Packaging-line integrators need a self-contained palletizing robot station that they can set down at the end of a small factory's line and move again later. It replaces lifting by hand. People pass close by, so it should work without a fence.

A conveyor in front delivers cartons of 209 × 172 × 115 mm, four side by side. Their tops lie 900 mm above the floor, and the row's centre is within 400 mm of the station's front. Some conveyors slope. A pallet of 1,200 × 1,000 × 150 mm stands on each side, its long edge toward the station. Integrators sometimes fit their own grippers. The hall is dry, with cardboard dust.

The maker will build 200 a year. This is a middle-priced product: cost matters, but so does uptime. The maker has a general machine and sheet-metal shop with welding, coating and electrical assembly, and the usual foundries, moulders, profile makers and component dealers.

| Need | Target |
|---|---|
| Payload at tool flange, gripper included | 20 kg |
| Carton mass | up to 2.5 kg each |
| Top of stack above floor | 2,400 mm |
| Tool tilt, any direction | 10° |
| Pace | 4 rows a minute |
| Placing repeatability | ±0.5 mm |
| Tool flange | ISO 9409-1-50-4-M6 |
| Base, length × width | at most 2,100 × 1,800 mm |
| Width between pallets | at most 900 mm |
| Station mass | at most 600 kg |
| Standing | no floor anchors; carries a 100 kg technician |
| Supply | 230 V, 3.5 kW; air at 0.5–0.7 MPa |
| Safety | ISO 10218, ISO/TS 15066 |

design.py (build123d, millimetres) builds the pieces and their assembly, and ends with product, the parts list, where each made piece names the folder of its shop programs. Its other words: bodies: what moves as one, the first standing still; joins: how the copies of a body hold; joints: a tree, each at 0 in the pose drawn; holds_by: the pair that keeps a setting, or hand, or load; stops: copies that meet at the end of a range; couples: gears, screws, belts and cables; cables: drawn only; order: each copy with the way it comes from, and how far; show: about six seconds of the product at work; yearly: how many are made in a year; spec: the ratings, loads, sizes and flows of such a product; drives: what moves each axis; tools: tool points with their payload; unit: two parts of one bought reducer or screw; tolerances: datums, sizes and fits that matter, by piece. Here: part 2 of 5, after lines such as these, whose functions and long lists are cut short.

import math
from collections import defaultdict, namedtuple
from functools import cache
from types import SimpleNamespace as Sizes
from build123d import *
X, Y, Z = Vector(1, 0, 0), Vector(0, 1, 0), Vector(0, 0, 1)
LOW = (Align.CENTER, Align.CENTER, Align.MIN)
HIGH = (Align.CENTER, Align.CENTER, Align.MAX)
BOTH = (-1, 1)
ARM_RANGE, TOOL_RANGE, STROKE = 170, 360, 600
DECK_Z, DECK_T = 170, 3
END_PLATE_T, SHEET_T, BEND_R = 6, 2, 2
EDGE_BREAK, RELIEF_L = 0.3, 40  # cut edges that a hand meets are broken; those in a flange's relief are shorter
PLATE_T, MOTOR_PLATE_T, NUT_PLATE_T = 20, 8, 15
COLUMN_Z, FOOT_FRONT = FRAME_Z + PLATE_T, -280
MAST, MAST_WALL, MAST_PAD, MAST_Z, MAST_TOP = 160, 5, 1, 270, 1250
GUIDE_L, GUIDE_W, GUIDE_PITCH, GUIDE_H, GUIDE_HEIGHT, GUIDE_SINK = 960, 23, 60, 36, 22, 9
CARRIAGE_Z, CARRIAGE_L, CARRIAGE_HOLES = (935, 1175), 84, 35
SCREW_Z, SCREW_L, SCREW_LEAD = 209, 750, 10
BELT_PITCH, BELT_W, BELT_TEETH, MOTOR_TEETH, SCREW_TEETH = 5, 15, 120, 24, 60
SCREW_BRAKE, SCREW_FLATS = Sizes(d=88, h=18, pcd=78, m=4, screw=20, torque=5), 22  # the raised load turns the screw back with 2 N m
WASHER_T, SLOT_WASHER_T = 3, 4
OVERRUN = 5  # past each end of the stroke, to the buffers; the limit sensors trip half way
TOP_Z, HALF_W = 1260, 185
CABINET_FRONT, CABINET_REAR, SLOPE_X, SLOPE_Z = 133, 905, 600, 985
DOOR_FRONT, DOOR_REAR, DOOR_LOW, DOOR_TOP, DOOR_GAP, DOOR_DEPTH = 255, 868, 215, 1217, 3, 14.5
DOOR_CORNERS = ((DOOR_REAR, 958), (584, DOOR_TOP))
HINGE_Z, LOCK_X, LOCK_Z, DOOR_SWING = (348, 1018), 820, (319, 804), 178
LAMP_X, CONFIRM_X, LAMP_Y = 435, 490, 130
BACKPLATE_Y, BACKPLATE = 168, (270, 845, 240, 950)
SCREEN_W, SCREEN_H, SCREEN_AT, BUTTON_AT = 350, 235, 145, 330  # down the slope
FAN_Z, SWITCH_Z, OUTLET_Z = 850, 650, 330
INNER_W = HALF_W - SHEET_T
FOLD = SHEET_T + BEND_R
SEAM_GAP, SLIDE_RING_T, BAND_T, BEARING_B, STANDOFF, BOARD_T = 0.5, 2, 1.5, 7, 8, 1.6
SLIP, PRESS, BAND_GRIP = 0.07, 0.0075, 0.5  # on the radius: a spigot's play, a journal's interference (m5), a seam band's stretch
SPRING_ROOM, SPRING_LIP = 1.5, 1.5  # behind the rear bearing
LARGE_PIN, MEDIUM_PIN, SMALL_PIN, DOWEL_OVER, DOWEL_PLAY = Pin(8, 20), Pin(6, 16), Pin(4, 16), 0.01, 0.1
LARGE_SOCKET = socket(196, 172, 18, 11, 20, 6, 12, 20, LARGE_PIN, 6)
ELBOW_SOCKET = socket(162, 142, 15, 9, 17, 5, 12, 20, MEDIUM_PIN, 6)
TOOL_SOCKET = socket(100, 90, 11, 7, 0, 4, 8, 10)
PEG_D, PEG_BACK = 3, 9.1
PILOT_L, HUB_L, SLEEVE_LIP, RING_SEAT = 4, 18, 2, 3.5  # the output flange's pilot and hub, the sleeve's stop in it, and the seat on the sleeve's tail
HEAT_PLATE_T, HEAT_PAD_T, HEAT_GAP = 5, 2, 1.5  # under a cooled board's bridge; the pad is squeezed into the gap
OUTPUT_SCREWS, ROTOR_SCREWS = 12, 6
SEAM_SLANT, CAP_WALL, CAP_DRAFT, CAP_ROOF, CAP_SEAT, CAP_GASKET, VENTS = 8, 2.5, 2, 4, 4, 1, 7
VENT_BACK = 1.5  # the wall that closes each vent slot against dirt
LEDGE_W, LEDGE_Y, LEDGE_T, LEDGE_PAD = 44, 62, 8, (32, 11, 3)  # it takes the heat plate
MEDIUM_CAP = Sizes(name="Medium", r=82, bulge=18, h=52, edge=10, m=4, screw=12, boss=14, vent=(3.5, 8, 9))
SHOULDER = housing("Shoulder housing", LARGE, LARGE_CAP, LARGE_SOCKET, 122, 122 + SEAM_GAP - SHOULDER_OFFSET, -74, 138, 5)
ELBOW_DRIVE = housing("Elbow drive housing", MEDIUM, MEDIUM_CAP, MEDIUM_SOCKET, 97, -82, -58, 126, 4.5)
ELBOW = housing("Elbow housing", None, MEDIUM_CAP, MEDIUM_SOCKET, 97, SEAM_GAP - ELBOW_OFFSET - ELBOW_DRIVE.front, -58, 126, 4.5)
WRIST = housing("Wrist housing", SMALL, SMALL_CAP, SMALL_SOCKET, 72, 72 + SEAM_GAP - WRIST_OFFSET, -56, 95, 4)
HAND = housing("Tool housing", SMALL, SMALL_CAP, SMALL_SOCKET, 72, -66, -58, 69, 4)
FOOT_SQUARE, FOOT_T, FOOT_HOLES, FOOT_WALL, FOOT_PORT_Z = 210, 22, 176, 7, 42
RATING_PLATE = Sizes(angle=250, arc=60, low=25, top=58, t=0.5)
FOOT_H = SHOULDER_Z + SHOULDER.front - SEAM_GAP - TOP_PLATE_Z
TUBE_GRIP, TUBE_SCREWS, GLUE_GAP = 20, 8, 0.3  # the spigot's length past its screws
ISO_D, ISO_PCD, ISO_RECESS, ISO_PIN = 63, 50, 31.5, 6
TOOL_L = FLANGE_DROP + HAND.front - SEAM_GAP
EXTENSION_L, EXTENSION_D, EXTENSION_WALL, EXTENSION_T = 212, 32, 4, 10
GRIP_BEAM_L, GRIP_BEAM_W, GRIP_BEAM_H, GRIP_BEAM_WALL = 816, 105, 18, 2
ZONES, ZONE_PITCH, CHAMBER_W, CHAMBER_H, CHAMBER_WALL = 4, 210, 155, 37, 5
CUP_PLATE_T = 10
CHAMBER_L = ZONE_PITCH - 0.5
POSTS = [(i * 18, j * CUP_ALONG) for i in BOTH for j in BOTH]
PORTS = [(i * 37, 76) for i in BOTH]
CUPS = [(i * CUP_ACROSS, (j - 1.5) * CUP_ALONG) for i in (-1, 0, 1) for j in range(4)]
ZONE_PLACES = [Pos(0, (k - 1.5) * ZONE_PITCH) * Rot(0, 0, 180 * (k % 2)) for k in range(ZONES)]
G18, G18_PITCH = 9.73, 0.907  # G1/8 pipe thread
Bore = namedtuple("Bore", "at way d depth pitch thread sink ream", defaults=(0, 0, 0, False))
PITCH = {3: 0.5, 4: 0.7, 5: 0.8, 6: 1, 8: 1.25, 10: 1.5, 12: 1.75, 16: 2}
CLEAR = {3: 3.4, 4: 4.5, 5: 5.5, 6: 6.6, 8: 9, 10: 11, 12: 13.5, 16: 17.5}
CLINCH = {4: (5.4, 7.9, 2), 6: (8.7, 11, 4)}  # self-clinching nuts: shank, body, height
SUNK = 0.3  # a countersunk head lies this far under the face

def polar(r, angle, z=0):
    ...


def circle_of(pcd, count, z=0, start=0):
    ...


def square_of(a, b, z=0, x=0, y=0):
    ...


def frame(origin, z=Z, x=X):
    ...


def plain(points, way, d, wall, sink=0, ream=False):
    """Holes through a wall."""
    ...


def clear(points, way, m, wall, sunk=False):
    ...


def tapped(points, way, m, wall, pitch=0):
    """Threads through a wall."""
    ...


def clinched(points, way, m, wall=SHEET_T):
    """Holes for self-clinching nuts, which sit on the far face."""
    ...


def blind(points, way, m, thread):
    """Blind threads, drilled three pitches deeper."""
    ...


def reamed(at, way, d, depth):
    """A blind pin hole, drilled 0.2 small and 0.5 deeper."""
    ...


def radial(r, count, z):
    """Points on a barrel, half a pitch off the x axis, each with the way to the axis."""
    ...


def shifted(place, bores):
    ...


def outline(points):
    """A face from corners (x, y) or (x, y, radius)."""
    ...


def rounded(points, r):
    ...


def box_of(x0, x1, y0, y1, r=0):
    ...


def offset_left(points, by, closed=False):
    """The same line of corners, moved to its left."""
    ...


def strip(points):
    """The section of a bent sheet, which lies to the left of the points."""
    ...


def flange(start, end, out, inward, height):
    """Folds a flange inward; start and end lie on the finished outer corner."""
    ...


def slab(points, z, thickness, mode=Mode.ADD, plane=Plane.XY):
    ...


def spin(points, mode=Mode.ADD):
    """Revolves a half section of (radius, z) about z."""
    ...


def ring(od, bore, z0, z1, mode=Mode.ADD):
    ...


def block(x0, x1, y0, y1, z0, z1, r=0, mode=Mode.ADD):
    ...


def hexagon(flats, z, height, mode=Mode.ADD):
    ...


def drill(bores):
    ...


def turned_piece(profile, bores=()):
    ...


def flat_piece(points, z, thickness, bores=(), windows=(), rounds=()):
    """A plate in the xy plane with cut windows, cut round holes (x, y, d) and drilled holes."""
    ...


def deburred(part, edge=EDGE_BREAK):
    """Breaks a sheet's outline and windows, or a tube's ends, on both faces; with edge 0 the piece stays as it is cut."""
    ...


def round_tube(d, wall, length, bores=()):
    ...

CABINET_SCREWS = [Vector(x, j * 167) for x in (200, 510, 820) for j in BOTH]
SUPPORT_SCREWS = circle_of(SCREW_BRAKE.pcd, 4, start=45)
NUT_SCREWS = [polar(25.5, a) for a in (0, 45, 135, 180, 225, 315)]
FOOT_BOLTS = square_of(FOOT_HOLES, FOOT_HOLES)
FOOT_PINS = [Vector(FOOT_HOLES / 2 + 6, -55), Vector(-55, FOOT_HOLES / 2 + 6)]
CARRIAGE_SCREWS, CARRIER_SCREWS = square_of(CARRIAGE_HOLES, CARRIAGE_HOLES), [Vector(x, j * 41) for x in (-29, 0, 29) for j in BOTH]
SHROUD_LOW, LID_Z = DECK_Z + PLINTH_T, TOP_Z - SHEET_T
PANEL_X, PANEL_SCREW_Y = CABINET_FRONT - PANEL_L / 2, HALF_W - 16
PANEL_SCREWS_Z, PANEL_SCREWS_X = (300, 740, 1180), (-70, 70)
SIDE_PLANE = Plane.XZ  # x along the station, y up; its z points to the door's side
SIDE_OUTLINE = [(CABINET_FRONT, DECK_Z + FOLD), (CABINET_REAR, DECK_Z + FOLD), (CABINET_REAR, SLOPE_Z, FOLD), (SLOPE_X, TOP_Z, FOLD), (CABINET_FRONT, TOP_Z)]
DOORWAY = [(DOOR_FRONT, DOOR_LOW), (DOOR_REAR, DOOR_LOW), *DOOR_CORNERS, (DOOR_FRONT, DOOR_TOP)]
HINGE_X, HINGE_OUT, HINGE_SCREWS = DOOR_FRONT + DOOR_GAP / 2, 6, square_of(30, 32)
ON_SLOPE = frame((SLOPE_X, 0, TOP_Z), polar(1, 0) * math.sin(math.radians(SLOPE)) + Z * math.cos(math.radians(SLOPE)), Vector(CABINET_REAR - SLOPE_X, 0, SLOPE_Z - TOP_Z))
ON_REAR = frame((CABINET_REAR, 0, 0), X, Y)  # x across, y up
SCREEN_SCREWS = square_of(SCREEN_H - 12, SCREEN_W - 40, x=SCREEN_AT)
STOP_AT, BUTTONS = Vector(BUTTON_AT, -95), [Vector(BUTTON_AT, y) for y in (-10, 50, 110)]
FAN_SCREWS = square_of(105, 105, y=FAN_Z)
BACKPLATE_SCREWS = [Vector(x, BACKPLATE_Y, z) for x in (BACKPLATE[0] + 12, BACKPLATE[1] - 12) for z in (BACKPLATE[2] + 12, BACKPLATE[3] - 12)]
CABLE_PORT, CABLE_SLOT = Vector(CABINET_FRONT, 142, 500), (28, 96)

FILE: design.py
DOOR_SIDE_NUTS, DOOR_NUTS = (clinched([(HINGE_X + p.X, -HALF_W, z + p.Y) for z in HINGE_Z for p in HINGE_SCREWS if p.X * i > 0], Y, 4) for i in BOTH)
SCREEN_NUTS = shifted(ON_SLOPE, clinched(SCREEN_SCREWS, -Z, 4))
JAMB_X, JAMB_Y, JAMB_Z, FOAM_T = DOOR_REAR + 4, DOOR_DEPTH + 3.5 - HALF_W, (DOOR_LOW + 10, DOOR_CORNERS[0][1] - 20), 5

ON_BACKPLATE = frame((0, BACKPLATE_Y, 0), -Y, X)  # x along, y up, z toward the door
CASES = {  # middle, width, height, depth
    "Robot controller": Sizes(x=410, y=660, w=230, h=190, d=70), "Lift drive": Sizes(x=610, y=660, w=70, h=170, d=170),
    "Braking shunt": Sizes(x=740, y=660, w=80, h=200, d=50), "Drive supply": Sizes(x=450, y=390, w=278, h=178, d=64),
    "Mains filter": Sizes(x=720, y=390, w=85, h=110, d=45)}
DIN_X, DIN_Y, DIN_L = 560, 865, 520
DIN_SCREWS = [Vector(DIN_X + i * (DIN_L / 2 - 10), DIN_Y) for i in BOTH]


def case_ears(case):
    return square_of(case.w - 24, case.h + 16)


BACKPLATE_NUTS = shifted(ON_BACKPLATE, clinched([*DIN_SCREWS, *(p + Vector(c.x, c.y) for c in CASES.values() for p in case_ears(c))], -Z, 4))


def cabinet_side(j):
    """j: -1 on the door's side, 1 on the other."""
    with BuildPart() as side:
        slab(SIDE_OUTLINE, INNER_W if j < 0 else -HALF_W, SHEET_T, plane=SIDE_PLANE)
        flange((CABINET_FRONT + 20, j * HALF_W, DECK_Z), (CABINET_REAR - 35, j * HALF_W, DECK_Z), -Z, -Y * j, 30)
        drill(clear([p + Z * DECK_Z for p in CABINET_SCREWS if p.Y * j > 0], Z, 6, SHEET_T))
    return side.part


def make_door_side(edge=EDGE_BREAK):
    with BuildPart() as side:
        add(cabinet_side(-1))
        slab(rounded(DOORWAY, 2), INNER_W, SHEET_T, Mode.SUBTRACT, SIDE_PLANE)
        drill(DOOR_SIDE_NUTS)
    return deburred(side.part, edge)


def make_far_side(edge=EDGE_BREAK):
    return deburred(cabinet_side(1), edge)


def make_cabinet_hood(edge=EDGE_BREAK):
    path = [(CABINET_REAR - 30, DECK_Z), (CABINET_REAR, DECK_Z), (CABINET_REAR, SLOPE_Z), (SLOPE_X, TOP_Z), (CABINET_FRONT, TOP_Z)]
    with BuildPart() as hood:
        extrude(SIDE_PLANE * strip(path), amount=INNER_W, both=True)
        slab(box_of(SCREEN_AT - SCREEN_H / 2 + 13, SCREEN_AT + SCREEN_H / 2 - 13, 13 - SCREEN_W / 2, SCREEN_W / 2 - 13, 2), -SHEET_T, SHEET_T, Mode.SUBTRACT, Plane(ON_SLOPE))
        for z, half in ((FAN_Z, 45), (OUTLET_Z, 110)):  # air slots
            for k in range(-4, 5):
                slab(box_of(-half, half, z + 11 * k - 3, z + 11 * k + 3, 3), -SHEET_T, SHEET_T, Mode.SUBTRACT, Plane(ON_REAR))
        drill([*plain([(x, j * LAMP_Y, TOP_Z) for x in (LAMP_X, CONFIRM_X) for j in BOTH], -Z, 22.3, SHEET_T), *SCREEN_NUTS, *shifted(ON_REAR, clear(FAN_SCREWS, -Z, 4, SHEET_T)),
               *shifted(ON_SLOPE, plain([STOP_AT, *BUTTONS], -Z, 22.3, SHEET_T)), *shifted(ON_REAR, plain([(0, SWITCH_Z)], -Z, 22.3, SHEET_T))])
    return deburred(hood.part, edge)


def cable_slot(more=0):
    w, h = (size / 2 + more for size in CABLE_SLOT)
    return box_of(CABLE_PORT.Y - w, CABLE_PORT.Y + w, CABLE_PORT.Z - h, CABLE_PORT.Z + h, 10 + more)


def make_bulkhead():
    with BuildPart() as wall:
        block(CABINET_FRONT, CABINET_FRONT + SHEET_T, -INNER_W, INNER_W, DECK_Z, LID_Z)
        slab(cable_slot(), CABINET_FRONT, SHEET_T, Mode.SUBTRACT, Plane.YZ)
        drill(clear([(CABINET_FRONT, j * PANEL_SCREW_Y, z) for j in BOTH for z in PANEL_SCREWS_Z], X, 4, SHEET_T))
    return wall.part


def make_door_jamb():
    path = [(JAMB_X - 24, JAMB_Y), (JAMB_X, JAMB_Y), (JAMB_X, -INNER_W), (JAMB_X + 22, -INNER_W)]
    with BuildPart() as jamb:
        extrude(Plane.XY.offset(JAMB_Z[0]) * strip(path), amount=JAMB_Z[1] - JAMB_Z[0])
    return jamb.part


def make_door_gasket():  # the door's edge squeezes it by 30%, so that the cams are tight
    with BuildPart() as gasket:
        block(DOOR_REAR - 12, DOOR_REAR, JAMB_Y - FOAM_T, JAMB_Y, *JAMB_Z)
    return gasket.part


def make_door():
    edge = offset_left(DOORWAY, DOOR_GAP, True)
    flat = offset_left(edge, FOLD, True)
    with BuildPart() as door:
        slab(flat, INNER_W, SHEET_T, plane=SIDE_PLANE)
        for a, b in zip(flat, flat[1:] + flat[:1]):
            a, b = Vector(a[0], -HALF_W, a[1]), Vector(b[0], -HALF_W, b[1])
            along = (b - a).normalized()
            out = Y.cross(along)
            flange(a + out * FOLD + along * 0.5, b + out * FOLD - along * 0.5, out, Y, DOOR_DEPTH)
        drill([*plain([(LOCK_X, -HALF_W, z) for z in LOCK_Z], Y, 19.3, SHEET_T), *DOOR_NUTS])
    return door.part


def make_backplate():
    with BuildPart() as plate:
        slab(box_of(*BACKPLATE, 5), -SHEET_T, SHEET_T, plane=Plane(ON_BACKPLATE))
        drill([*clear(BACKPLATE_SCREWS, Y, 6, SHEET_T), *BACKPLATE_NUTS])
    return plate.part


# ---------------------------------------------------------------- housings, foot and caps
def socket_holes(s):
    """In the socket's frame: its face on z = 0, looking up."""
    seat = s.od / 2 - BAND_T * bool(s.band)
    return [b for at, way in radial(seat, s.count, -s.at) for b in clear(at, way, s.m, seat - s.bore / 2, sunk=True)]


def dowel_ways(s, r, z):
    """Between the screws: points on a barrel, each with the way to the axis."""
    return [(at, -polar(1, 360 * k / s.pins)) for k, at in enumerate(circle_of(2 * r, s.pins, z))]


def socket_dowels(s):
    seat = s.od / 2 - BAND_T
    return [b for at, way in dowel_ways(s, seat, -s.at) for b in plain([at], way, s.pin.d, seat - s.bore / 2, ream=True)]


def cut_socket(s, place):
    """The bore with its lead-in, and the band's seat."""
    bore, seat = s.bore / 2, s.od / 2 - BAND_T
    for section in ([(0, 1), (bore + 1.5, 1), (bore, -0.5), (bore, -s.depth), (0, -s.depth)], [(seat, 1), (seat + 4, 1), (seat + 4, -s.band), (seat, -s.band)]):
        add(place * Solid.revolve(Plane.XZ * outline(section), 360, Axis.Z), mode=Mode.SUBTRACT)


def neck_frame(h):
    return frame((h.reach, 0, 0), X, Z)


def front_frame(h):
    return frame((0, 0, h.front), -Z, X)


def seam_plane(z):
    return Plane(origin=(0, 0, z), x_dir=(1, 0, math.tan(math.radians(SEAM_SLANT))), z_dir=(-math.tan(math.radians(SEAM_SLANT)), 0, 1))


def oblong(cap, inset, z):
    r = cap.r - inset
    return Plane.XY.offset(z) * outline(box_of(-cap.bulge - r, r, -r, r, r))


def cap_screws(cap):
    """Where the cap's four screws meet the seam, each with the way out to the wall."""
    spots = [(polar(cap.r - cap.boss / 2 - 2, a) - X * cap.bulge * (abs(a) > 90), polar(1, a)) for a in (45, 135, -135, -45)]
    return [(p + Z * p.X * math.tan(math.radians(SEAM_SLANT)), out) for p, out in spots]


def lug(cap, at, out, z0, z1, draft=0):
    """A screw boss that grows out of the wall."""
    half = cap.boss / 2
    section = Plane(origin=(at.X, at.Y, z0), x_dir=out, z_dir=Z) * outline([(-half, -half, half), (3 * half, -half), (3 * half, half), (-half, half, half)])
    return Solid.extrude_taper(section, Z * (z1 - z0), -draft) if draft else Solid.extrude(section, Z * (z1 - z0))


@cache
def housing_skin(name, stock=0):
    """The outside, with stock on its three ends."""
    h = HOUSINGS[name]
    with BuildPart() as skin:
        extrude(oblong(h.cap, 0, h.step - 6), amount=h.top - h.step + 30)
        chamfer(skin.edges().group_by(Axis.Z)[0], h.cap.bulge + 6, 6, reference=skin.faces().sort_by(Axis.Z)[0])
        with Locations((0, 0, h.front - stock)):
            Cylinder(h.nose, h.step + 10 - h.front + stock, align=LOW, rotation=(0, 0, 180))
        with Locations(Plane(origin=(0, 0, 0), x_dir=-Z, z_dir=X)):
            Cylinder(h.neck.od / 2, h.reach + stock, align=LOW)
        split(bisect_by=seam_plane(h.seam + stock), keep=Keep.BOTTOM)
    return skin.part


@cache
def housing_room(name, stock=0, past=10):
    """The inside as the core leaves it; it runs `past` the three ends."""
    h = HOUSINGS[name]
    s, lip = h.neck, h.reach - h.neck.depth
    with BuildPart() as room:
        wide, narrow = s.od / 2 - h.wall - 0.5, s.bore / 2 - 6
        revolve(Plane.XZ * outline([(0, 0), (0, -wide), (lip - 7, -wide, 4), (lip - 7, -narrow, 3), (lip + 6, -narrow), (lip + 6, 0)]), Axis.X)
        split(bisect_by=Plane.XY.offset(h.floor + 3), keep=Keep.TOP)
        low = max(h.floor, h.step + h.wall)
        cavity = Solid.extrude(oblong(h.cap, h.wall, low), Z * (h.top - low + past))
        add(cavity.fillet(2, cavity.edges().group_by(Axis.Z)[0]))
        if low > h.floor:
            spin([(0, h.floor), (h.nose - h.wall - 1, h.floor, 3), (h.nose - h.wall - 1, low + 3), (0, low + 3)])
        add([lug(h.cap, at, out, h.seam + at.Z - 4.5 * h.cap.m, h.seam + at.Z + stock + 3) for at, out in cap_screws(h.cap)], mode=Mode.SUBTRACT)
        if h.ledge:
            w, l, rise = LEDGE_PAD
            block(-LEDGE_W / 2, LEDGE_W / 2, -h.r - 4, -LEDGE_Y, h.ledge - rise - LEDGE_T, h.ledge - rise, 4, Mode.SUBTRACT)
            block(-w / 2, w / 2, -LEDGE_Y - l, -LEDGE_Y, h.ledge - rise, h.ledge + stock, 3, Mode.SUBTRACT)
        with Locations(Plane(origin=(lip + stock, 0, 0), x_dir=-Z, z_dir=X)):
            Cylinder(s.bore / 2 - stock - 0.6, s.depth + past, align=LOW)
        if h.module:
            mouth, ledge, throat = h.module.skirt / 2 - stock, h.seat + h.module.lip - stock, h.module.pilot / 2 - stock
        else:
            mouth, ledge, throat = ELBOW_SOCKET.bore / 2 - stock, h.front + ELBOW_SOCKET.depth - stock, ELBOW_SOCKET.bore / 2 - 6
        spin([(0, h.front - past), (mouth, h.front - past), (mouth, ledge), (throat, ledge), (throat, h.floor + 1), (0, h.floor + 1)])
    return room.part


def gear_screws(m, z=0):
    return circle_of(m.gear.pcd, m.gear.count, z, 180 / m.gear.count)


def gear_holes(h):
    m = h.module
    return tapped(gear_screws(m, h.seat + m.lip), Z, m.gear.m, m.ring)


LEDGE_SCREWS = [Vector(i * 10, -LEDGE_Y - 6) for i in BOTH]


def housing_holes(h):
    """What is drilled in the jig: the radial screws and dowels, the cap's screws and the heat plate's."""
    mouths = [(h.neck, neck_frame(h)), *[(ELBOW_SOCKET, front_frame(h))] * (not h.module)]
    caps = blind([at + Z * h.seam for at, _ in cap_screws(h.cap)], -Z, h.cap.m, 2.75 * h.cap.m)
    ledge = tapped([p + Z * h.ledge for p in LEDGE_SCREWS], -Z, 4, LEDGE_PAD[2] + LEDGE_T) if h.ledge else []
    return [*(b for s, place in mouths for b in shifted(place, socket_holes(s) + socket_dowels(s))), *caps, *ledge]


def make_housing(h):
    with BuildPart() as body:
        add(housing_skin(h.name))
        add(housing_room(h.name), mode=Mode.SUBTRACT)
        cut_socket(h.neck, neck_frame(h))
        if h.module:
            ledge, throat = h.seat + h.module.lip, h.module.pilot / 2
            spin([(0, ledge - 1), (throat + 0.5, ledge - 1), (throat + 0.5, ledge), (throat, ledge + 0.5), (0, ledge + 0.5)], Mode.SUBTRACT)
            drill(gear_holes(h))
        else:
            cut_socket(ELBOW_SOCKET, front_frame(h))
        drill(housing_holes(h))
    return body.part


HOUSINGS = {h.name: h for h in (SHOULDER, ELBOW_DRIVE, ELBOW, WRIST, HAND)}
FOOT_DRAFT = math.tan(math.radians(1.2))
FOOT_SPOT, FOOT_SEAT = 24, FOOT_T - 2  # spot faces under the bolts
FOOT_FRAME = Pos(0, 0, FOOT_H)
FOOT_FLANGE_HOLES = [*clear(FOOT_BOLTS, Z, 12, FOOT_SEAT), *plain(FOOT_PINS, Z, 8.1, FOOT_T)]
FOOT_ROOT = LARGE_SOCKET.od / 2 + (FOOT_H - FOOT_T) * FOOT_DRAFT
TUBE_PORT, ARM_PORT = (frame(polar(LARGE_SOCKET.od / 2 + 2, a, FOOT_PORT_Z), polar(1, a), Z) for a in (170, 190))  # under the hood
FOOT_WALL_HOLES = [*shifted(FOOT_FRAME, socket_holes(LARGE_SOCKET) + socket_dowels(LARGE_SOCKET)),
                   *shifted(TUBE_PORT, plain([(0, 0, 0)], -Z, 24, FOOT_WALL + 3)), *shifted(ARM_PORT, tapped([(0, 0, 0)], -Z, 24, FOOT_WALL + 3, pitch=1.5))]


def foot_skin(stock=0):
    r = LARGE_SOCKET.od / 2
    with BuildPart() as skin:
        with BuildSketch(Plane.XY.offset(-stock)):
            RectangleRounded(FOOT_SQUARE + 0.07 * stock, FOOT_SQUARE + 0.07 * stock, 14)
        extrude(amount=FOOT_T + stock, taper=2)
        spin([(0, FOOT_T - 1), (FOOT_ROOT + 3.5, FOOT_T - 1), (FOOT_ROOT + 3.5, FOOT_T), (FOOT_ROOT, FOOT_T, 3), (r - stock * FOOT_DRAFT, FOOT_H + stock), (0, FOOT_H + stock)])
    return skin.part


def foot_room(stock=0, past=10):
    s = LARGE_SOCKET
    r, lip = s.od / 2 - FOOT_WALL + 1, FOOT_H - s.depth
    with BuildPart() as room:
        spin([(0, -past), (r, -past), (r, lip - 22, 10), (s.bore / 2 - 6, lip - 8, 5), (s.bore / 2 - 6, lip + stock), (s.bore / 2 - stock - 0.6, lip + stock), (s.bore / 2 - stock - 0.6, FOOT_H + past), (0, FOOT_H + past)])
    return room.part


def make_foot():
    with BuildPart() as foot:
        add(foot_skin())
        add(foot_room(), mode=Mode.SUBTRACT)
        cut_socket(LARGE_SOCKET, FOOT_FRAME)
        with Locations([p + Z * FOOT_SEAT for p in FOOT_BOLTS]):
            Cylinder(FOOT_SPOT / 2, 5, align=LOW, mode=Mode.SUBTRACT)
        drill(FOOT_FLANGE_HOLES + FOOT_WALL_HOLES)
    return foot.part


def make_rating_plate():
    p = RATING_PLATE
    low, top = (FOOT_ROOT - (z - FOOT_T) * FOOT_DRAFT for z in (p.low, p.top))
    with BuildPart() as plate:
        revolve(Plane.XZ * outline([(low, p.low), (low + p.t, p.low), (top + p.t, p.top), (top, p.top)]), Axis.Z, p.arc)
    return plate.part


def cap_dome(cap, inset):
    """The cap's outside, or its room. z = 0 where the seam crosses the axis."""
    low, top, band, middle = -0.3 * cap.r, cap.h - inset, (VENTS / 2 - 1) * cap.vent[1], -cap.bulge / 2
    fall = 2 * cap.r * math.tan(math.radians(CAP_ROOF))
    roof = [(middle - band - 2 * cap.r, low), (middle + band + 2 * cap.r, low), (middle + band + 2 * cap.r, top - fall), (middle + band, top), (middle - band, top), (middle - band - 2 * cap.r, top - fall)]
    with BuildPart() as dome:
        loft([oblong(cap, inset + z * math.tan(math.radians(CAP_DRAFT)), z) for z in (low, (low + top) / 2, top + 2)])
        extrude(Plane.XZ * outline(roof), amount=2 * cap.r, both=True, mode=Mode.INTERSECT)
        rim = [e for e in dome.edges() if min(v.Z for v in e.vertices()) > top - fall and not (abs(e.center().Y) < 1 and e.length > cap.r and e.geom_type == GeomType.LINE)]
        fillet(rim, cap.edge - inset)
    return dome.part


def cap_posts(cap):
    return [lug(cap, at, out, at.Z - 5, cap.h + 1, 1.1) for at, out in cap_screws(cap)]


def vent_places(cap):
    return [cap.vent[1] * (k - VENTS // 2) - cap.bulge / 2 for k in range(VENTS)]


def cap_openings(cap):
    """Screw wells and vent slots: the mould's cavity forms them."""
    width, _, depth = cap.vent
    wells = [Pos(at.X, at.Y, 0) * Solid.revolve(Plane.XZ * outline([
        (0, at.Z - 3), (CLEAR[cap.m] / 2, at.Z - 3), (CLEAR[cap.m] / 2, at.Z + CAP_SEAT), (cap.m + 0.1, at.Z + CAP_SEAT), (cap.m + 0.1 + 0.012 * cap.h, cap.h + 1), (0, cap.h + 1)]), 360, Axis.Z)
        for at, _ in cap_screws(cap)]
    slots = [Solid.extrude_taper(Plane.XY.offset(cap.h - depth) * outline(box_of(x - width / 2, x + width / 2, j * cap.r - cap.edge - 2, j * cap.r + cap.edge + 2, 1)), Z * (depth + 1), -1)
             for j in BOTH for x in vent_places(cap)]
    return wells + slots


def vent_backs(cap):
    """What stands behind the two rows of slots, in opposite pairs: one wall for a row, or one for each slot where the webs between them would be thick."""
    width, pitch, depth = cap.vent
    slots, half, reach = vent_places(cap), width / 2 + VENT_BACK, cap.edge + 2 + VENT_BACK
    spans = zip(slots, slots) if pitch - width > 2 * CAP_WALL else [(slots[0], slots[-1])]

    def back(a, b, y):
        wall = Solid.extrude_taper(Plane.XY.offset(cap.h - depth - VENT_BACK) * outline(box_of(a - half, b + half, y - reach, y + reach, 2)), Z * (depth + 3), -1.1)
        return wall.fillet(VENT_BACK, wall.edges().group_by(Axis.Z)[0])

    return [[back(a, b, j * cap.r) for j in BOTH] for a, b in spans]


def cap_room(cap):  # posts and vent backs blend into the shell with a radius of half their wall
    with BuildPart() as room:
        add(cap_dome(cap, CAP_WALL))
        split(bisect_by=seam_plane(-2), keep=Keep.TOP)
        for features, wall in [(cap_posts(cap), CAP_WALL), *((pair, VENT_BACK) for pair in vent_backs(cap))]:
            add(features, mode=Mode.SUBTRACT)
            fillet([e for e in room.edges(Select.NEW) if seam_plane(0).to_local_coords(e @ 0.5).Z > 0], wall / 2)
    return room.part


def make_cap(cap, bores=()):
    with BuildPart() as shell:
        add(cap_dome(cap, 0))
        split(bisect_by=seam_plane(CAP_GASKET), keep=Keep.TOP)
        add(cap_openings(cap), mode=Mode.SUBTRACT)
        add(cap_room(cap), mode=Mode.SUBTRACT)
        if bores:
            drill(bores)
    return shell.part


def make_cap_gasket(cap):  # fills the seam, with the cap's own outline
    with BuildPart() as gasket:
        add(cap_dome(cap, 0))
        split(bisect_by=seam_plane(0), keep=Keep.TOP)
        split(bisect_by=seam_plane(CAP_GASKET), keep=Keep.BOTTOM)
        add(cap_openings(cap), mode=Mode.SUBTRACT)
        add(cap_room(cap), mode=Mode.SUBTRACT)
    return gasket.part


GLAND_AT = Vector(-MEDIUM_CAP.bulge / 2, 0, MEDIUM_CAP.h)
ELBOW_CAP_HOLES = plain([GLAND_AT], -Z, 25, CAP_WALL)


def make_seam_band(s):
    return round_tube(s.od, BAND_T + BAND_GRIP, s.band)


# ---------------------------------------------------------------- joint modules
def casing_profile(m):
    g, motor, seat = m.gear, m.motor, m.bearing[1] / 2
    stator, shelf, wall = motor.od / 2 + 0.03, motor.od / 2 - motor.rim + 1, motor.od / 2 + 4
    pilot, bore, neck = m.pilot / 2 - 0.1, g.body / 2 + 0.02, g.depth + 1
    return [(bore + 0.5, 0), (g.od / 2 - 0.5, 0), (g.od / 2, 0.5), (g.od / 2, m.lip), (pilot, m.lip), (pilot, neck + 3), (pilot - 1, neck + 4), (wall, neck + 4), (wall, m.back - 1), (wall - 1, m.back),
            (seat - 3, m.back), (seat - 3, m.back - SPRING_LIP), (seat, m.back - SPRING_LIP), (seat, m.wall + 0.5), (seat + 0.5, m.wall), (shelf, m.wall), (shelf, m.stack + motor.stack), (stator, m.stack + motor.stack),
            (stator, neck + 1), (stator + 1, neck), (bore, neck), (bore, 0.5)]


def lead_port(m):
    return Vector(-m.motor.od / 2 - 4, 0, m.wall - 4)


def casing_holes(m):
    return [*clear(gear_screws(m), Z, m.gear.m, m.lip), *tapped(circle_of(m.brake.pcd, 4, m.back), -Z, m.brake.m, m.back - m.wall), *plain([lead_port(m)], X, 7, 6)]


def make_motor_casing(m):
    return turned_piece(casing_profile(m), casing_holes(m))


def rotor_ring_seat(m):
    return m.bearing[0] - 3


def rotor_shaft_profile(m, stock=0):
    """stock: left on the bearing's journal for the grinder."""
    g, journal = m.gear, m.bearing[0] / 2
    start, collar, barrel, register = m.input - 3, max(g.in_d, m.motor.bore) / 2 + 2.5, m.motor.bore / 2 - 0.02, g.in_d / 2 + 0.01
    hub, seat, bore = journal - 0.52, rotor_ring_seat(m) / 2, m.tail_bore / 2
    return [(register + 0.4, start), (collar - 0.4, start), (collar, start + 0.4), (collar, m.input + 2), (barrel, m.input + 2), (barrel, m.barrel - 0.3), (barrel - 0.3, m.barrel),
            (journal + 1.2, m.barrel), (journal + 1.2, m.wall), (journal + PRESS + stock, m.wall), (journal + PRESS + stock, m.wall + BEARING_B + 0.5), (hub, m.wall + BEARING_B + 1.5), (hub, m.tail - 5),
            (seat, m.tail - 5), (seat, m.tail - 0.3), (seat - 0.3, m.tail), (bore + 0.3, m.tail), (bore, m.tail - 0.3), (bore, m.barrel - 3), (g.bore / 2, m.barrel - 7), (g.bore / 2, m.input), (register, m.input), (register, start + 0.4)]


def brake_flats(m):
    """Width across the two flats that drive the brake's disc."""
    return m.bearing[0] - 2.6


def rotor_shaft_holes(m):
    return clear(circle_of(m.gear.in_pcd, ROTOR_SCREWS, m.input), Z, m.gear.in_m, m.barrel - m.input)


def make_rotor_shaft(m):
    with BuildPart() as shaft:
        spin(rotor_shaft_profile(m))
        for j in BOTH:
            block(-30, 30, *sorted((j * brake_flats(m) / 2, j * 30)), m.back, m.tail, mode=Mode.SUBTRACT)
        drill(rotor_shaft_holes(m))
    return shaft.part


def output_profile(m):
    """z = 0 on the gear's output face. The pilot centres it on the gear; the hub holds the sleeve, which stops on a lip."""
    r, t, pilot, hub = m.socket.bore / 2 - SLIP, m.output_t, m.gear.pilot / 2 - 0.01, m.gear.bore / 2 - 2
    seat, lip, stop = m.sleeve[0] / 2 + 0.03, m.sleeve[0] / 2 - m.sleeve[1], SLEEVE_LIP - m.web
    return [(seat + 0.5, HUB_L), (hub - 0.5, HUB_L), (hub, HUB_L - 0.5), (hub, PILOT_L), (pilot - 0.5, PILOT_L), (pilot, PILOT_L - 0.5), (pilot, 0), (r - 0.5, 0), (r, -0.5), (r, 0.8 - t), (r - 0.8, -t),
            (m.recess / 2, -t), (m.recess / 2, -m.web), (lip + 1.2, -m.web), (lip, 1.2 - m.web), (lip, stop), (seat, stop), (seat, HUB_L - 0.5)]


def output_dowel(m, z=0):
    """It clocks the flange on the gear: pressed into the flange on the bench, it slips into the gear, whose bearing takes no pressing force."""
    return polar(m.gear.out_pcd / 2, 180 / OUTPUT_SCREWS, z)


def output_holes(m):
    s = m.socket
    wall, z = s.od / 2 - BAND_T - s.bore / 2, s.depth - m.output_t - s.at
    thread = s.length + SUNK - wall + 1.5 * PITCH[s.m]
    return [*clear(circle_of(m.gear.out_pcd, OUTPUT_SCREWS), -Z, m.gear.out_m, m.web), *plain([output_dowel(m)], -Z, s.pin.d, m.web, sink=s.pin.d + 0.6, ream=True),
            *(b for at, way in radial(s.bore / 2, s.count, z) for b in blind(at, way, s.m, round(thread, 1))),
            *(reamed(at, way, s.pin.d, s.pin.length - wall + 1) for at, way in dowel_ways(s, s.bore / 2, z))]


def make_output_flange(m):
    return turned_piece(output_profile(m), output_holes(m))


def sleeve_profile(m):
    """Both mouths are chamfered for the cables; the output's encoder ring stops on the tail's shoulder."""
    r, bore, length = m.sleeve[0] / 2, m.sleeve[0] / 2 - m.sleeve[1], m.sleeve_l
    return [(bore + 0.5, 0), (r - 0.5, 0), (r, 0.5), (r, length - RING_SEAT), (r - 0.5, length - RING_SEAT), (r - 0.5, length - 0.3), (r - 0.8, length), (bore + 0.4, length), (bore, length - 0.4), (bore, 0.5)]


def make_cable_sleeve(m):
    return turned_piece(sleeve_profile(m))


def make_slide_ring(m):
    return round_tube(m.skirt - 0.6, (m.skirt - m.gear.body) / 2 - 0.6, SLIDE_RING_T)


def board_screws(board):
    return circle_of(board.pcd, 4, start=45)


def board_pegs(board):
    return [polar(p.r - p.way * PEG_BACK, p.angle) + polar(j * p.pegs / 2, p.angle + 90) for p in board.ports.values() if p.pegs for j in BOTH]


def make_drive_board(board):
    with BuildPart() as pcb:
        ring(board.d, board.bore, 0, BOARD_T)
        drill(plain(board_screws(board), Z, 3.2, BOARD_T) + plain(board_pegs(board), Z, PEG_D, BOARD_T))
    return pcb.part


HEAT_PAD = (-23, 23, -55, -33)  # under the bridge, outside the encoder ring
HEAT_PLATE_HOLES = clear(LEDGE_SCREWS, Z, 4, HEAT_PLATE_T)


def make_heat_plate():  # leads the bridge's 25 W into the housing, at about 2 K a watt
    half = [(HEAT_PAD[1] + 3, HEAT_PAD[3]), (HEAT_PAD[1] + 3, HEAT_PAD[2] - 3), (LEDGE_PAD[0] / 2, -LEDGE_Y - LEDGE_PAD[1] - 1)]
    return flat_piece(rounded([*half, *((-x, y) for x, y in half[::-1])], 3), 0, HEAT_PLATE_T, HEAT_PLATE_HOLES)


# ---------------------------------------------------------------- tubes and their flanges
def tube_flange_profile(f):
    """z = 0 on the neck's face; the tube goes on at +z."""
    s, t = f.socket, f.tube
    spigot, seat, end = s.bore / 2 - SLIP, t.d / 2 - t.wall - GLUE_GAP / 2, f.length + f.screws + TUBE_GRIP
    mouth, floor, bore, rim = spigot - 1.75 * s.m, -2, seat - 6, s.od / 2
    inside = [(bore, f.cone - 6)]
    if f.root:
        throat, edge = f.root.bore / 2, f.root.chamfer
        inside = [(bore, f.root.top + f.root.taper), (throat, f.root.top), (throat, floor + edge), (throat + edge, floor)]
    return [(mouth, 0.3 - s.depth), (spigot - 0.8, 0.3 - s.depth), (spigot, 1.1 - s.depth), (spigot, 0), (rim, 0), (rim, f.rim - 1), (rim - 1, f.rim), *f.steps, (t.d / 2, f.cone), (t.d / 2, f.length),
            (seat, f.length), (seat, end - 1.5), (seat - 1, end), (bore, end), *inside, (mouth, floor)]


def tube_flange_holes(f):
    s, t = f.socket, f.tube
    return [*(b for at, way in radial(s.bore / 2, s.count, -s.at) for b in tapped(at, way, s.m, 1.75 * s.m)),
            *(b for at, way in dowel_ways(s, s.bore / 2, -s.at) for b in plain([at], way, s.pin.d, 1.75 * s.m + 1, ream=True)),
            *(b for at, way in radial(t.d / 2 - t.wall, TUBE_SCREWS, f.length + f.screws) for b in tapped(at, way, t.m, 6))]


def make_tube_flange(f):
    return turned_piece(tube_flange_profile(f), tube_flange_holes(f))


def tube_holes(t):
    return [b for z in t.screws for at, way in radial(t.d / 2, TUBE_SCREWS, z) for b in clear(at, way, t.m, t.wall, sunk=True)]


def make_arm_tube(t):
    return round_tube(t.d, t.wall, t.length, tube_holes(t))


# ---------------------------------------------------------------- tool flange and gripper
ISO_SCREWS, ISO_PIN_AT = circle_of(ISO_PCD, 4, start=45), polar(ISO_PCD / 2, 0)
TOOL_PROFILE = [  # ISO 9409-1-50-4-M6 on its lower face
    (TOOL_SOCKET.bore / 2 + 0.5, 0), (TOOL_SOCKET.od / 2 - 0.5, 0), (TOOL_SOCKET.od / 2, -0.5), (TOOL_SOCKET.od / 2, -14), (ISO_D / 2 + 4, -27), (ISO_D / 2 + 4, -34), (ISO_D / 2, -35), (ISO_D / 2, 0.5 - TOOL_L),
    (ISO_D / 2 - 0.5, -TOOL_L), (ISO_RECESS / 2 + 0.5, -TOOL_L), (ISO_RECESS / 2, 0.5 - TOOL_L), (ISO_RECESS / 2, 6 - TOOL_L), (12, 6 - TOOL_L), (12, -26), (38, -TOOL_SOCKET.depth),
    (TOOL_SOCKET.bore / 2, -TOOL_SOCKET.depth), (TOOL_SOCKET.bore / 2, -0.5)]
TOOL_HOLES = [*socket_holes(TOOL_SOCKET), *blind([p - Z * TOOL_L for p in ISO_SCREWS], Z, 6, 12), reamed(ISO_PIN_AT - Z * TOOL_L, Z, ISO_PIN, 8)]
EXTENSION_PROFILE = [
    (12, -4), (ISO_RECESS / 2 - 0.5, -4), (ISO_RECESS / 2 - 0.02, -3.5), (ISO_RECESS / 2 - 0.02, 0), (ISO_D / 2 - 0.5, 0), (ISO_D / 2, 0.5), (ISO_D / 2, EXTENSION_T - 0.5), (ISO_D / 2 - 0.5, EXTENSION_T),
    (19.5, EXTENSION_T), (19.5, 24), (EXTENSION_D / 2 + 0.1, 24), (EXTENSION_D / 2 + 0.1, EXTENSION_T), (12, EXTENSION_T)]
EXTENSION_HOLES = [*clear(ISO_SCREWS, Z, 6, EXTENSION_T), *plain([ISO_PIN_AT], Z, ISO_PIN + 0.1, EXTENSION_T)]
GRIP_BEAM_VOIDS = [box_of(x0, x1, GRIP_BEAM_WALL - GRIP_BEAM_H, -GRIP_BEAM_WALL, 2)
                   for x0, x1 in ((GRIP_BEAM_WALL - GRIP_BEAM_W / 2, -23), (-13, 13), (23, GRIP_BEAM_W / 2 - GRIP_BEAM_WALL))]
GRIP_BEAM_OUTLINE = box_of(-GRIP_BEAM_W / 2, GRIP_BEAM_W / 2, -GRIP_BEAM_H, 0, 1.5)
ZONE_SCREWS = [(zone * Pos(*p)).position for zone in ZONE_PLACES for p in POSTS]
ZONE_PORTS = [(zone * Pos(*p)).position for zone in ZONE_PLACES for p in PORTS]
GRIP_BEAM_HOLES = [*tapped(ISO_SCREWS, -Z, 6, GRIP_BEAM_H), *clear(ZONE_SCREWS, -Z, 6, GRIP_BEAM_H), *plain(ZONE_PORTS, -Z, 18, GRIP_BEAM_H)]
GRIP_BEAM_SEAT = (ISO_RECESS + 0.1, 5)
CHAMBER_OUTLINE = box_of(-CHAMBER_W / 2, CHAMBER_W / 2, -CHAMBER_L / 2, CHAMBER_L / 2, 2)
CHAMBER_ROOF, PORT_BOSS_H, CUP_FLOOR, CUP_RIM, POCKET_R = 3, 7, 2.5, 4, 8
POST_ISLANDS, PORT_ISLANDS, CUP_ISLANDS = ([(*p, d) for p in points] for points, d in ((POSTS, 13), (PORTS, 17), (CUPS, 16)))  # what stands in the pockets: x, y, diameter
CHAMBER_PLUGS = [Vector(i * CHAMBER_W / 2, 22 - CHAMBER_L / 2, -12) for i in BOTH]
CHAMBER_HOLES = [*clear(POSTS, -Z, 6, CHAMBER_H), *tapped(PORTS, -Z, G18, PORT_BOSS_H, G18_PITCH), *(b for p in CHAMBER_PLUGS for b in tapped([p], X * -math.copysign(1, p.X), 5, CHAMBER_WALL))]
CUP_PLATE_HOLES = [*tapped(POSTS, Z, 6, CUP_PLATE_T), *tapped(CUPS, Z, G18, CUP_PLATE_T, G18_PITCH)]


def make_tool_flange():
    return turned_piece(TOOL_PROFILE, TOOL_HOLES)


def make_extension_flange():
    return turned_piece(EXTENSION_PROFILE, EXTENSION_HOLES)


def make_extension_tube():
    return round_tube(EXTENSION_D, EXTENSION_WALL, EXTENSION_L - 2 * EXTENSION_T)


def make_gripper_beam():
    with BuildPart() as beam:
        slab(GRIP_BEAM_OUTLINE, -GRIP_BEAM_L / 2, GRIP_BEAM_L, plane=Plane.XZ)
        for void in GRIP_BEAM_VOIDS:
            slab(void, -GRIP_BEAM_L / 2, GRIP_BEAM_L, Mode.SUBTRACT, Plane.XZ)
        Cylinder(GRIP_BEAM_SEAT[0] / 2, GRIP_BEAM_SEAT[1], align=HIGH, mode=Mode.SUBTRACT)
        drill(GRIP_BEAM_HOLES)
    return beam.part


def make_beam_end():
    return flat_piece(GRIP_BEAM_OUTLINE, 0, SHEET_T)


def chamber_pocket(wall):
    return rounded(offset_left(CHAMBER_OUTLINE, wall, True), POCKET_R)


def islands(spots, z, height):
    for x, y, d in spots:
        with Locations((x, y, z)):
            Cylinder(d / 2, height, align=LOW)

def make_vacuum_chamber():
    with BuildPart() as chamber:
        slab(CHAMBER_OUTLINE, -CHAMBER_H, CHAMBER_H)
        slab(chamber_pocket(CHAMBER_WALL), -CHAMBER_H, CHAMBER_H - CHAMBER_ROOF, Mode.SUBTRACT)
        islands(POST_ISLANDS, -CHAMBER_H, CHAMBER_H)
        islands(PORT_ISLANDS, -PORT_BOSS_H, PORT_BOSS_H)
        drill(CHAMBER_HOLES)
    return chamber.part


def make_cup_plate():
    with BuildPart() as plate:
        slab(CHAMBER_OUTLINE, 0, CUP_PLATE_T)
        slab(chamber_pocket(CUP_RIM), CUP_FLOOR, CUP_PLATE_T, Mode.SUBTRACT)
        islands(POST_ISLANDS + CUP_ISLANDS, 0, CUP_PLATE_T)
        drill(CUP_PLATE_HOLES)
    return plate.part


# ---------------------------------------------------------------- bought: screws and small standard parts
HEADS = {3: (5.5, 2.5), 4: (7, 3), 5: (8.5, 4), 6: (10, 5), 8: (13, 6), 12: (18, 10), 16: (24, 14)}  # ISO 4762: head, key
BUTTON_HEADS = {3: (5.7, 1.65, 2), 4: (7.6, 2.2, 2.5), 5: (9.5, 2.75, 3), 6: (10.5, 3.3, 4), 12: (0, 0, 8)}  # ISO 7380: head, height, key


def shank(m, length):
    return [(0, -length), (m / 2 - 0.4, -length), (m / 2, 0.4 - length)]


def make_socket_screw(m, length):
    head, key = HEADS[m]
    with BuildPart() as screw:
        spin([*shank(m, length), (m / 2, 0), (head / 2, 0), (head / 2, 0.9 * m), (head / 2 - 0.1 * m, m), (0, m)])
        hexagon(key, 0.45 * m, m, Mode.SUBTRACT)
    return screw.part


def make_button_screw(m, length):
    head, height, key = BUTTON_HEADS[m]
    with BuildPart() as screw:
        spin([*shank(m, length), (m / 2, 0), (head / 2, 0), (head / 2, 0.15 * height), (0.45 * head, 0.4 * height), (0.21 * head, height), (0, height)])
        hexagon(key, 0.4 * height, height, Mode.SUBTRACT)
    return screw.part


def make_countersunk_screw(m, length):
    with BuildPart() as screw:
        spin([*shank(m, length), (m / 2, -0.62 * m), (1.12 * m, 0), (0, 0)])
        hexagon(BUTTON_HEADS[m][2], -0.44 * m, m, Mode.SUBTRACT)
    return screw.part


def make_set_screw(m, length):
    with BuildPart() as screw:
        spin([*shank(m, length), (m / 2, 0), (0, 0)])
        hexagon(m / 2, -2, 2, Mode.SUBTRACT)
    return screw.part


def make_dowel(d, length):
    return turned_piece([(0, 0), (0.4 * d, 0), (d / 2, 0.1 * d), (d / 2, length - 0.1 * d), (0.4 * d, length), (0, length)])


def make_pull_dowel(pin):  # DIN 7979, m6; its thread takes a puller
    d, length = pin
    r = (d + DOWEL_OVER) / 2
    return turned_piece([(0, 0), (0.4 * d, 0), (r, 0.1 * d), (r, length - 0.3), (r - 0.3, length), (0.27 * d, length), (0.27 * d, length - d), (0, length - d)])


def make_nut(d, flats, height):
    with BuildPart() as nut:
        hexagon(flats, 0, height)
        drill(plain([(0, 0, 0)], Z, d, height))
    return nut.part


def make_washer(od, bore, thickness=WASHER_T):
    return round_tube(od, (od - bore) / 2, thickness)


def make_clinch_nut(m):
    neck, body, height = CLINCH[m]
    return turned_piece([(m / 2, -0.9), (neck / 2, -0.9), (neck / 2, 0), (body / 2, 0), (body / 2, height), (m / 2, height)])


def make_nylon_nut():  # ISO 10511, M4
    with BuildPart() as nut:
        hexagon(7, 0, 3.2)
        ring(6.6, 4, 3.2, 5)
        drill(plain([(0, 0, 0)], Z, 4, 5))
    return nut.part


def make_standoff(m, flats, length):
    with BuildPart() as standoff:
        hexagon(flats, 0, length)
        Cylinder(m / 2, 6, align=HIGH)
        with Locations((0, 0, length)):
            Cylinder(m / 2, min(length - 1, 10), align=HIGH, mode=Mode.SUBTRACT)
    return standoff.part


# ---------------------------------------------------------------- bought: joint parts
RUNNING = 0.05  # between the parts of a unit
DISC_Z, DISC_T = 2, 4


def broken(od, bore, z0, z1, by=0.4):
    """A ring's half section with chamfered edges."""
    a, b = bore / 2, od / 2
    return [(a + by, z0), (b - by, z0), (b, z0 + by), (b, z1 - by), (b - by, z1), (a + by, z1), (a, z1 - by), (a, z0 + by)]


def gear_output_holes(m):
    return blind(circle_of(m.gear.out_pcd, OUTPUT_SCREWS, -m.gear.out), Z, m.gear.out_m, 1.5 * m.gear.out_m)


def gear_input_holes(m):
    return blind(circle_of(m.gear.in_pcd, ROTOR_SCREWS, m.input), -Z, m.gear.in_m, 7.5)


def brake_holes(m):
    return blind([p + Z * (m.back + m.brake.h) for p in board_screws(m.board)], -Z, 3, 7.5)


def make_reducer_housing(m):
    g, nose = m.gear, 1.5 - m.gear.out
    return turned_piece([
        (g.out_d / 2 + RUNNING, nose), (g.body / 2 - 1, nose), (g.body / 2, nose + 1), (g.body / 2, -g.flange), (g.od / 2, -g.flange), (g.od / 2, 0), (g.body / 2, 0), (g.body / 2, g.depth - 1),
        (g.body / 2 - 1, g.depth), (g.shaft / 2 + RUNNING, g.depth), (g.shaft / 2 + RUNNING, 0), (g.out_d / 2 + RUNNING, 0)], clear(gear_screws(m), -Z, g.m, g.flange))


def make_reducer_output(m):
    g, bore, floor = m.gear, m.gear.shaft / 2 + 0.45, PILOT_L + 0.5 - m.gear.out
    pin = m.socket.pin
    return turned_piece([(bore, floor), (g.pilot / 2, floor), (g.pilot / 2, 0.5 - g.out), (g.pilot / 2 + 0.5, -g.out), (g.out_d / 2 - 0.5, -g.out), (g.out_d / 2, 0.5 - g.out), (g.out_d / 2, -RUNNING), (bore, -RUNNING)],
                        [*gear_output_holes(m), reamed(output_dowel(m, -g.out), Z, pin.d + DOWEL_PLAY, pin.length - m.web + 1)])


def make_reducer_input(m):
    g, collar, start = m.gear, m.gear.depth + RUNNING, PILOT_L + 1 - m.gear.out
    return turned_piece([(g.bore / 2, start), (g.shaft / 2, start), (g.shaft / 2, collar), (g.in_d / 2, collar), (g.in_d / 2, m.input - 0.5), (g.in_d / 2 - 0.5, m.input), (g.bore / 2, m.input)], gear_input_holes(m))


def winding_bars(m):
    t, width = m.motor, 1.6 * m.motor.gap / m.motor.slots
    return [Rot(0, 0, 360 * k / t.slots) * Solid.extrude(Plane.XY.offset(m.stack) * outline(box_of(t.gap / 2 + 1.5, t.od / 2 - t.rim - 1, -width / 2, width / 2)), Z * t.stack) for k in range(t.slots)]


def make_stator(m):
    with BuildPart() as stack:
        spin(broken(m.motor.od, m.motor.gap, m.stack, m.stack + m.motor.stack))
        add(winding_bars(m), mode=Mode.SUBTRACT)
    return stack.part


def make_windings(m):
    t = m.motor
    with BuildPart() as copper:
        for z in (m.stack - t.ends, m.stack + t.stack):
            ring(t.od - 2 * t.rim, t.gap + 1, z, z + t.ends)
        add(winding_bars(m))
    return copper.part


def make_rotor(m):
    t = m.motor
    with BuildPart() as rotor:
        spin(broken(t.gap - 1.2, t.bore, m.input + 2, m.barrel))
        with Locations((0, 0, m.input)), PolarLocations(t.gap / 2 - 0.6, t.poles):  # between the magnets
            Box(3, 1, m.barrel - m.input, align=LOW, mode=Mode.SUBTRACT)
    return rotor.part


def make_bearing_ring(m, outer):
    bore, od = m.bearing
    land, side, z = (bore + od) / 4 - 0.5 + RUNNING * outer, (od if outer else bore) / 2, m.wall + BEARING_B / 2
    balls = [(land, z - 1.8), (land + 1.5, z - 1), (land + 1.5, z + 1), (land, z + 1.8)]
    edge, top = side + (-0.4 if outer else 0.4), m.wall + BEARING_B
    return turned_piece([(side, m.wall + 0.4), (edge, m.wall), (land, m.wall), *balls, (land, top), (edge, top), (side, top - 0.4)])


def make_wave_spring(m):  # three waves, drawn 0.2 into the bearing and into the casing
    thickness, z = 0.4, m.wall + BEARING_B - 0.2
    rise = SPRING_ROOM + 0.4 - thickness
    rims = [Edge.make_spline([polar(d / 2, a, z + rise * math.sin(math.radians(1.5 * a)) ** 2) for a in range(0, 360, 10)], periodic=True) for d in (m.bearing[1] - 5, m.bearing[1] - 0.8)]
    with BuildPart() as spring:
        add(Solid.extrude(Face.make_surface_from_curves(*rims), Z * thickness))
    return spring.part


def disc_d(b):
    return b.pcd - 3 * b.m


def spring_brake(b, shaft, z, bores=()):
    with BuildPart() as brake:
        ring(b.d, shaft + 1, z, z + b.h)
        ring(disc_d(b) + 2 * RUNNING, shaft, z + DISC_Z - RUNNING, z + DISC_Z + DISC_T + RUNNING, Mode.SUBTRACT)
        ring(b.d + 1, b.d - 2, z + DISC_Z, z + DISC_Z + DISC_T, Mode.SUBTRACT)
        with Locations((0, 0, z + b.h)), PolarLocations(b.pcd / 2, 4):
            CounterBoreHole(CLEAR[b.m] / 2, b.m, b.m)
        if bores:
            drill(bores)
    return brake.part


def brake_disc(b, bore, flats, z):
    """It slides on its shaft's two flats."""
    with BuildPart() as disc:
        with BuildSketch(Plane.XY.offset(z + DISC_Z)) as hole:
            Circle(bore / 2)
            Rectangle(bore + 1, flats + 0.06, mode=Mode.INTERSECT)
        with BuildSketch(Plane.XY.offset(z + DISC_Z)):
            Circle(disc_d(b) / 2)
            add(hole.sketch_local, mode=Mode.SUBTRACT)
        extrude(disc.pending_faces[-1], amount=DISC_T)
    return disc.part


def make_brake(m):
    return spring_brake(m.brake, m.bearing[0], m.back, brake_holes(m))


def make_brake_disc(m):
    return brake_disc(m.brake, m.bearing[0] - 1, brake_flats(m), m.back)


def make_rotor_encoder_ring(m):  # both rings stop on a shoulder; their retaining compound lets go when it is warmed
    return turned_piece(broken(m.bearing[0] + 14, rotor_ring_seat(m) + 0.06, m.tail - 5, m.tail - 0.5))


def make_output_encoder_ring(m):
    top = m.sleeve_z + m.sleeve_l
    return turned_piece(broken(m.bearing[0] + 14, m.sleeve[0] - 0.94, top - RING_SEAT, top, by=0.2))


def make_encoder_reader(m):
    with BuildPart() as reader:
        ring(m.board.d, m.sleeve[0] + 2, m.reader, m.reader + BOARD_T)
        with Locations((0, m.bearing[0] / 2 + 4, m.reader + BOARD_T / 2)):  # a sensor on each face
            Box(5, 5, BOARD_T + 1.4)
        drill(plain([p + Z * m.reader for p in board_screws(m.board)], Z, 3.2, BOARD_T))
    return reader.part


def make_support_ring(m):  # in the reader's bore: it steadies the sleeve's tail, which turns only as fast as the joint
    r, top = m.sleeve[0] / 2, m.reader + BOARD_T
    return turned_piece([(r + 0.15, m.reader), (r + 1, m.reader), (r + 1, top), (r + 2.5, top), (r + 2.5, top + 0.8), (r + 0.15, top + 0.8)])


def bush_bore(m):
    return m.sleeve[0] - 2 * m.sleeve[1] - 1


def make_cable_bush(m):  # stands still in the board's bore and keeps the wires off the turning sleeve; they wear a braid and are tied to it
    r, bore, top = m.board.bore / 2, bush_bore(m) / 2, BOARD_T + 1
    return turned_piece([(bore, -2), (r - 0.6, -2), (r + 0.5, 0), (r, 0), (r, BOARD_T), (r + 1, BOARD_T), (r + 1, top), (bore, top, 2.5)])


def make_heat_pad():
    with BuildPart() as pad:
        block(*HEAT_PAD, 0, HEAT_PAD_T, 3)
    return pad.part


# ---------------------------------------------------------------- bought: lift
NUT_Z = MAST_Z - NUT_PLATE_T
JOURNAL_L, DRIVE_END_L, LOCK_NUT_H, SUPPORT_H = 53, 25, 11, SCREW_Z - COLUMN_Z
PULLEY_FACE, PULLEY_RIM, PULLEY_HUB = BELT_W + 2, 1.5, 8
PULLEY_L = PULLEY_FACE + 2 * PULLEY_RIM + PULLEY_HUB
SET_SCREW_Z = PULLEY_L - PULLEY_HUB / 2
SCREW_PULLEY = Sizes(teeth=SCREW_TEETH, bore=17, key=5, hub=37, flanged=False)  # the belt slides onto it from below
MOTOR_PULLEY = Sizes(teeth=MOTOR_TEETH, bore=19, key=6, hub=37, flanged=True)
LOW_BUFFER_H, HIGH_BUFFER_H = NUT_Z - OVERRUN - COLUMN_Z, CARRIAGE_Z[0] - CARRIAGE_L / 2 - MAST_Z - STROKE - OVERRUN
CARRIAGE_THREADS = [Bore(p + Z * GUIDE_H, -Z, 6, 11, 1, 11) for p in CARRIAGE_SCREWS]
SUPPORT_THREADS = [*blind(SUPPORT_SCREWS, Z, 6, 14), *blind(circle_of(SCREW_BRAKE.pcd, 4, SUPPORT_H), -Z, SCREW_BRAKE.m, 9)]
MOTOR_L, MOTOR_FLANGE_T = 190, 10


def key_top(pulley):
    return pulley.bore / 2 + pulley.key / 2 - 0.5


def tooth_radius(pulley):
    return pulley.teeth * BELT_PITCH / (2 * math.pi) - 0.57


def make_parallel_key():
    top, size = key_top(SCREW_PULLEY), SCREW_PULLEY.key
    with BuildPart() as key:
        block(top - size, top, -size / 2, size / 2, -JOURNAL_L - 21, -JOURNAL_L - 1)
    return key.part


def make_ball_screw():
    end = -JOURNAL_L - DRIVE_END_L
    with BuildPart() as screw:
        spin([(0, end), (8, end), (8.5, end + 0.5), (8.5, -JOURNAL_L), (10, -JOURNAL_L), (10, 0), (12.5, 0), (12.5, SCREW_L - 1), (11.5, SCREW_L), (0, SCREW_L)])
        add(make_parallel_key(), mode=Mode.SUBTRACT)
        for j in BOTH:
            block(-15, 15, *sorted((j * SCREW_FLATS / 2, j * 15)), 0, 10, mode=Mode.SUBTRACT)
    return screw.part


def grease_nipple(place):
    """The cone head of DIN 71412, along the place's z."""
    add(place * Solid.revolve(Plane.XZ * outline([(0, 0), (3.5, 0), (3.5, 5), (2.2, 5.5), (2.2, 7), (3.25, 8.2), (2, 10.5), (0, 10.5)]), 360, Axis.Z))


def make_ball_nut():
    with BuildPart() as nut:
        spin([(12.5 + RUNNING, -12), (31, -12), (31, 0), (20, 0), (20, 72), (19, 73), (12.5 + RUNNING, 73)])
        block(-40, 40, -24, 24, -12, 73, mode=Mode.INTERSECT)
        drill(clear(NUT_SCREWS, -Z, 6, 12))
        grease_nipple(frame((0, 23.5, -6), Y))
    return nut.part


def make_screw_support():
    with BuildPart() as support:
        spin([(17, -30), (28.5, -30), (28.5, 0), (47.5, 0), (47.5, SUPPORT_H), (15 + RUNNING, SUPPORT_H), (15 + RUNNING, 10 + RUNNING), (20 + RUNNING, 10 + RUNNING),
              (20 + RUNNING, -14 - RUNNING), (15 + RUNNING, -14 - RUNNING), (15 + RUNNING, -19), (17, -19)])
        drill(SUPPORT_THREADS)
    return support.part


def make_screw_brake():
    return spring_brake(SCREW_BRAKE, 25, 0)


def make_screw_brake_disc():
    return brake_disc(SCREW_BRAKE, 25.06, SCREW_FLATS, 0)


def make_support_bearing():
    low = SUPPORT_H - JOURNAL_L + LOCK_NUT_H
    return turned_piece([(10, low), (15, low), (15, -14), (20, -14), (20, 10), (15, 10), (15, SUPPORT_H), (10, SUPPORT_H)])


def make_lock_nut():
    with BuildPart() as nut:
        ring(30, 20, 0, LOCK_NUT_H)
        with PolarLocations(15, 4):
            Box(4, 4, 5, align=LOW, mode=Mode.SUBTRACT)
    return nut.part
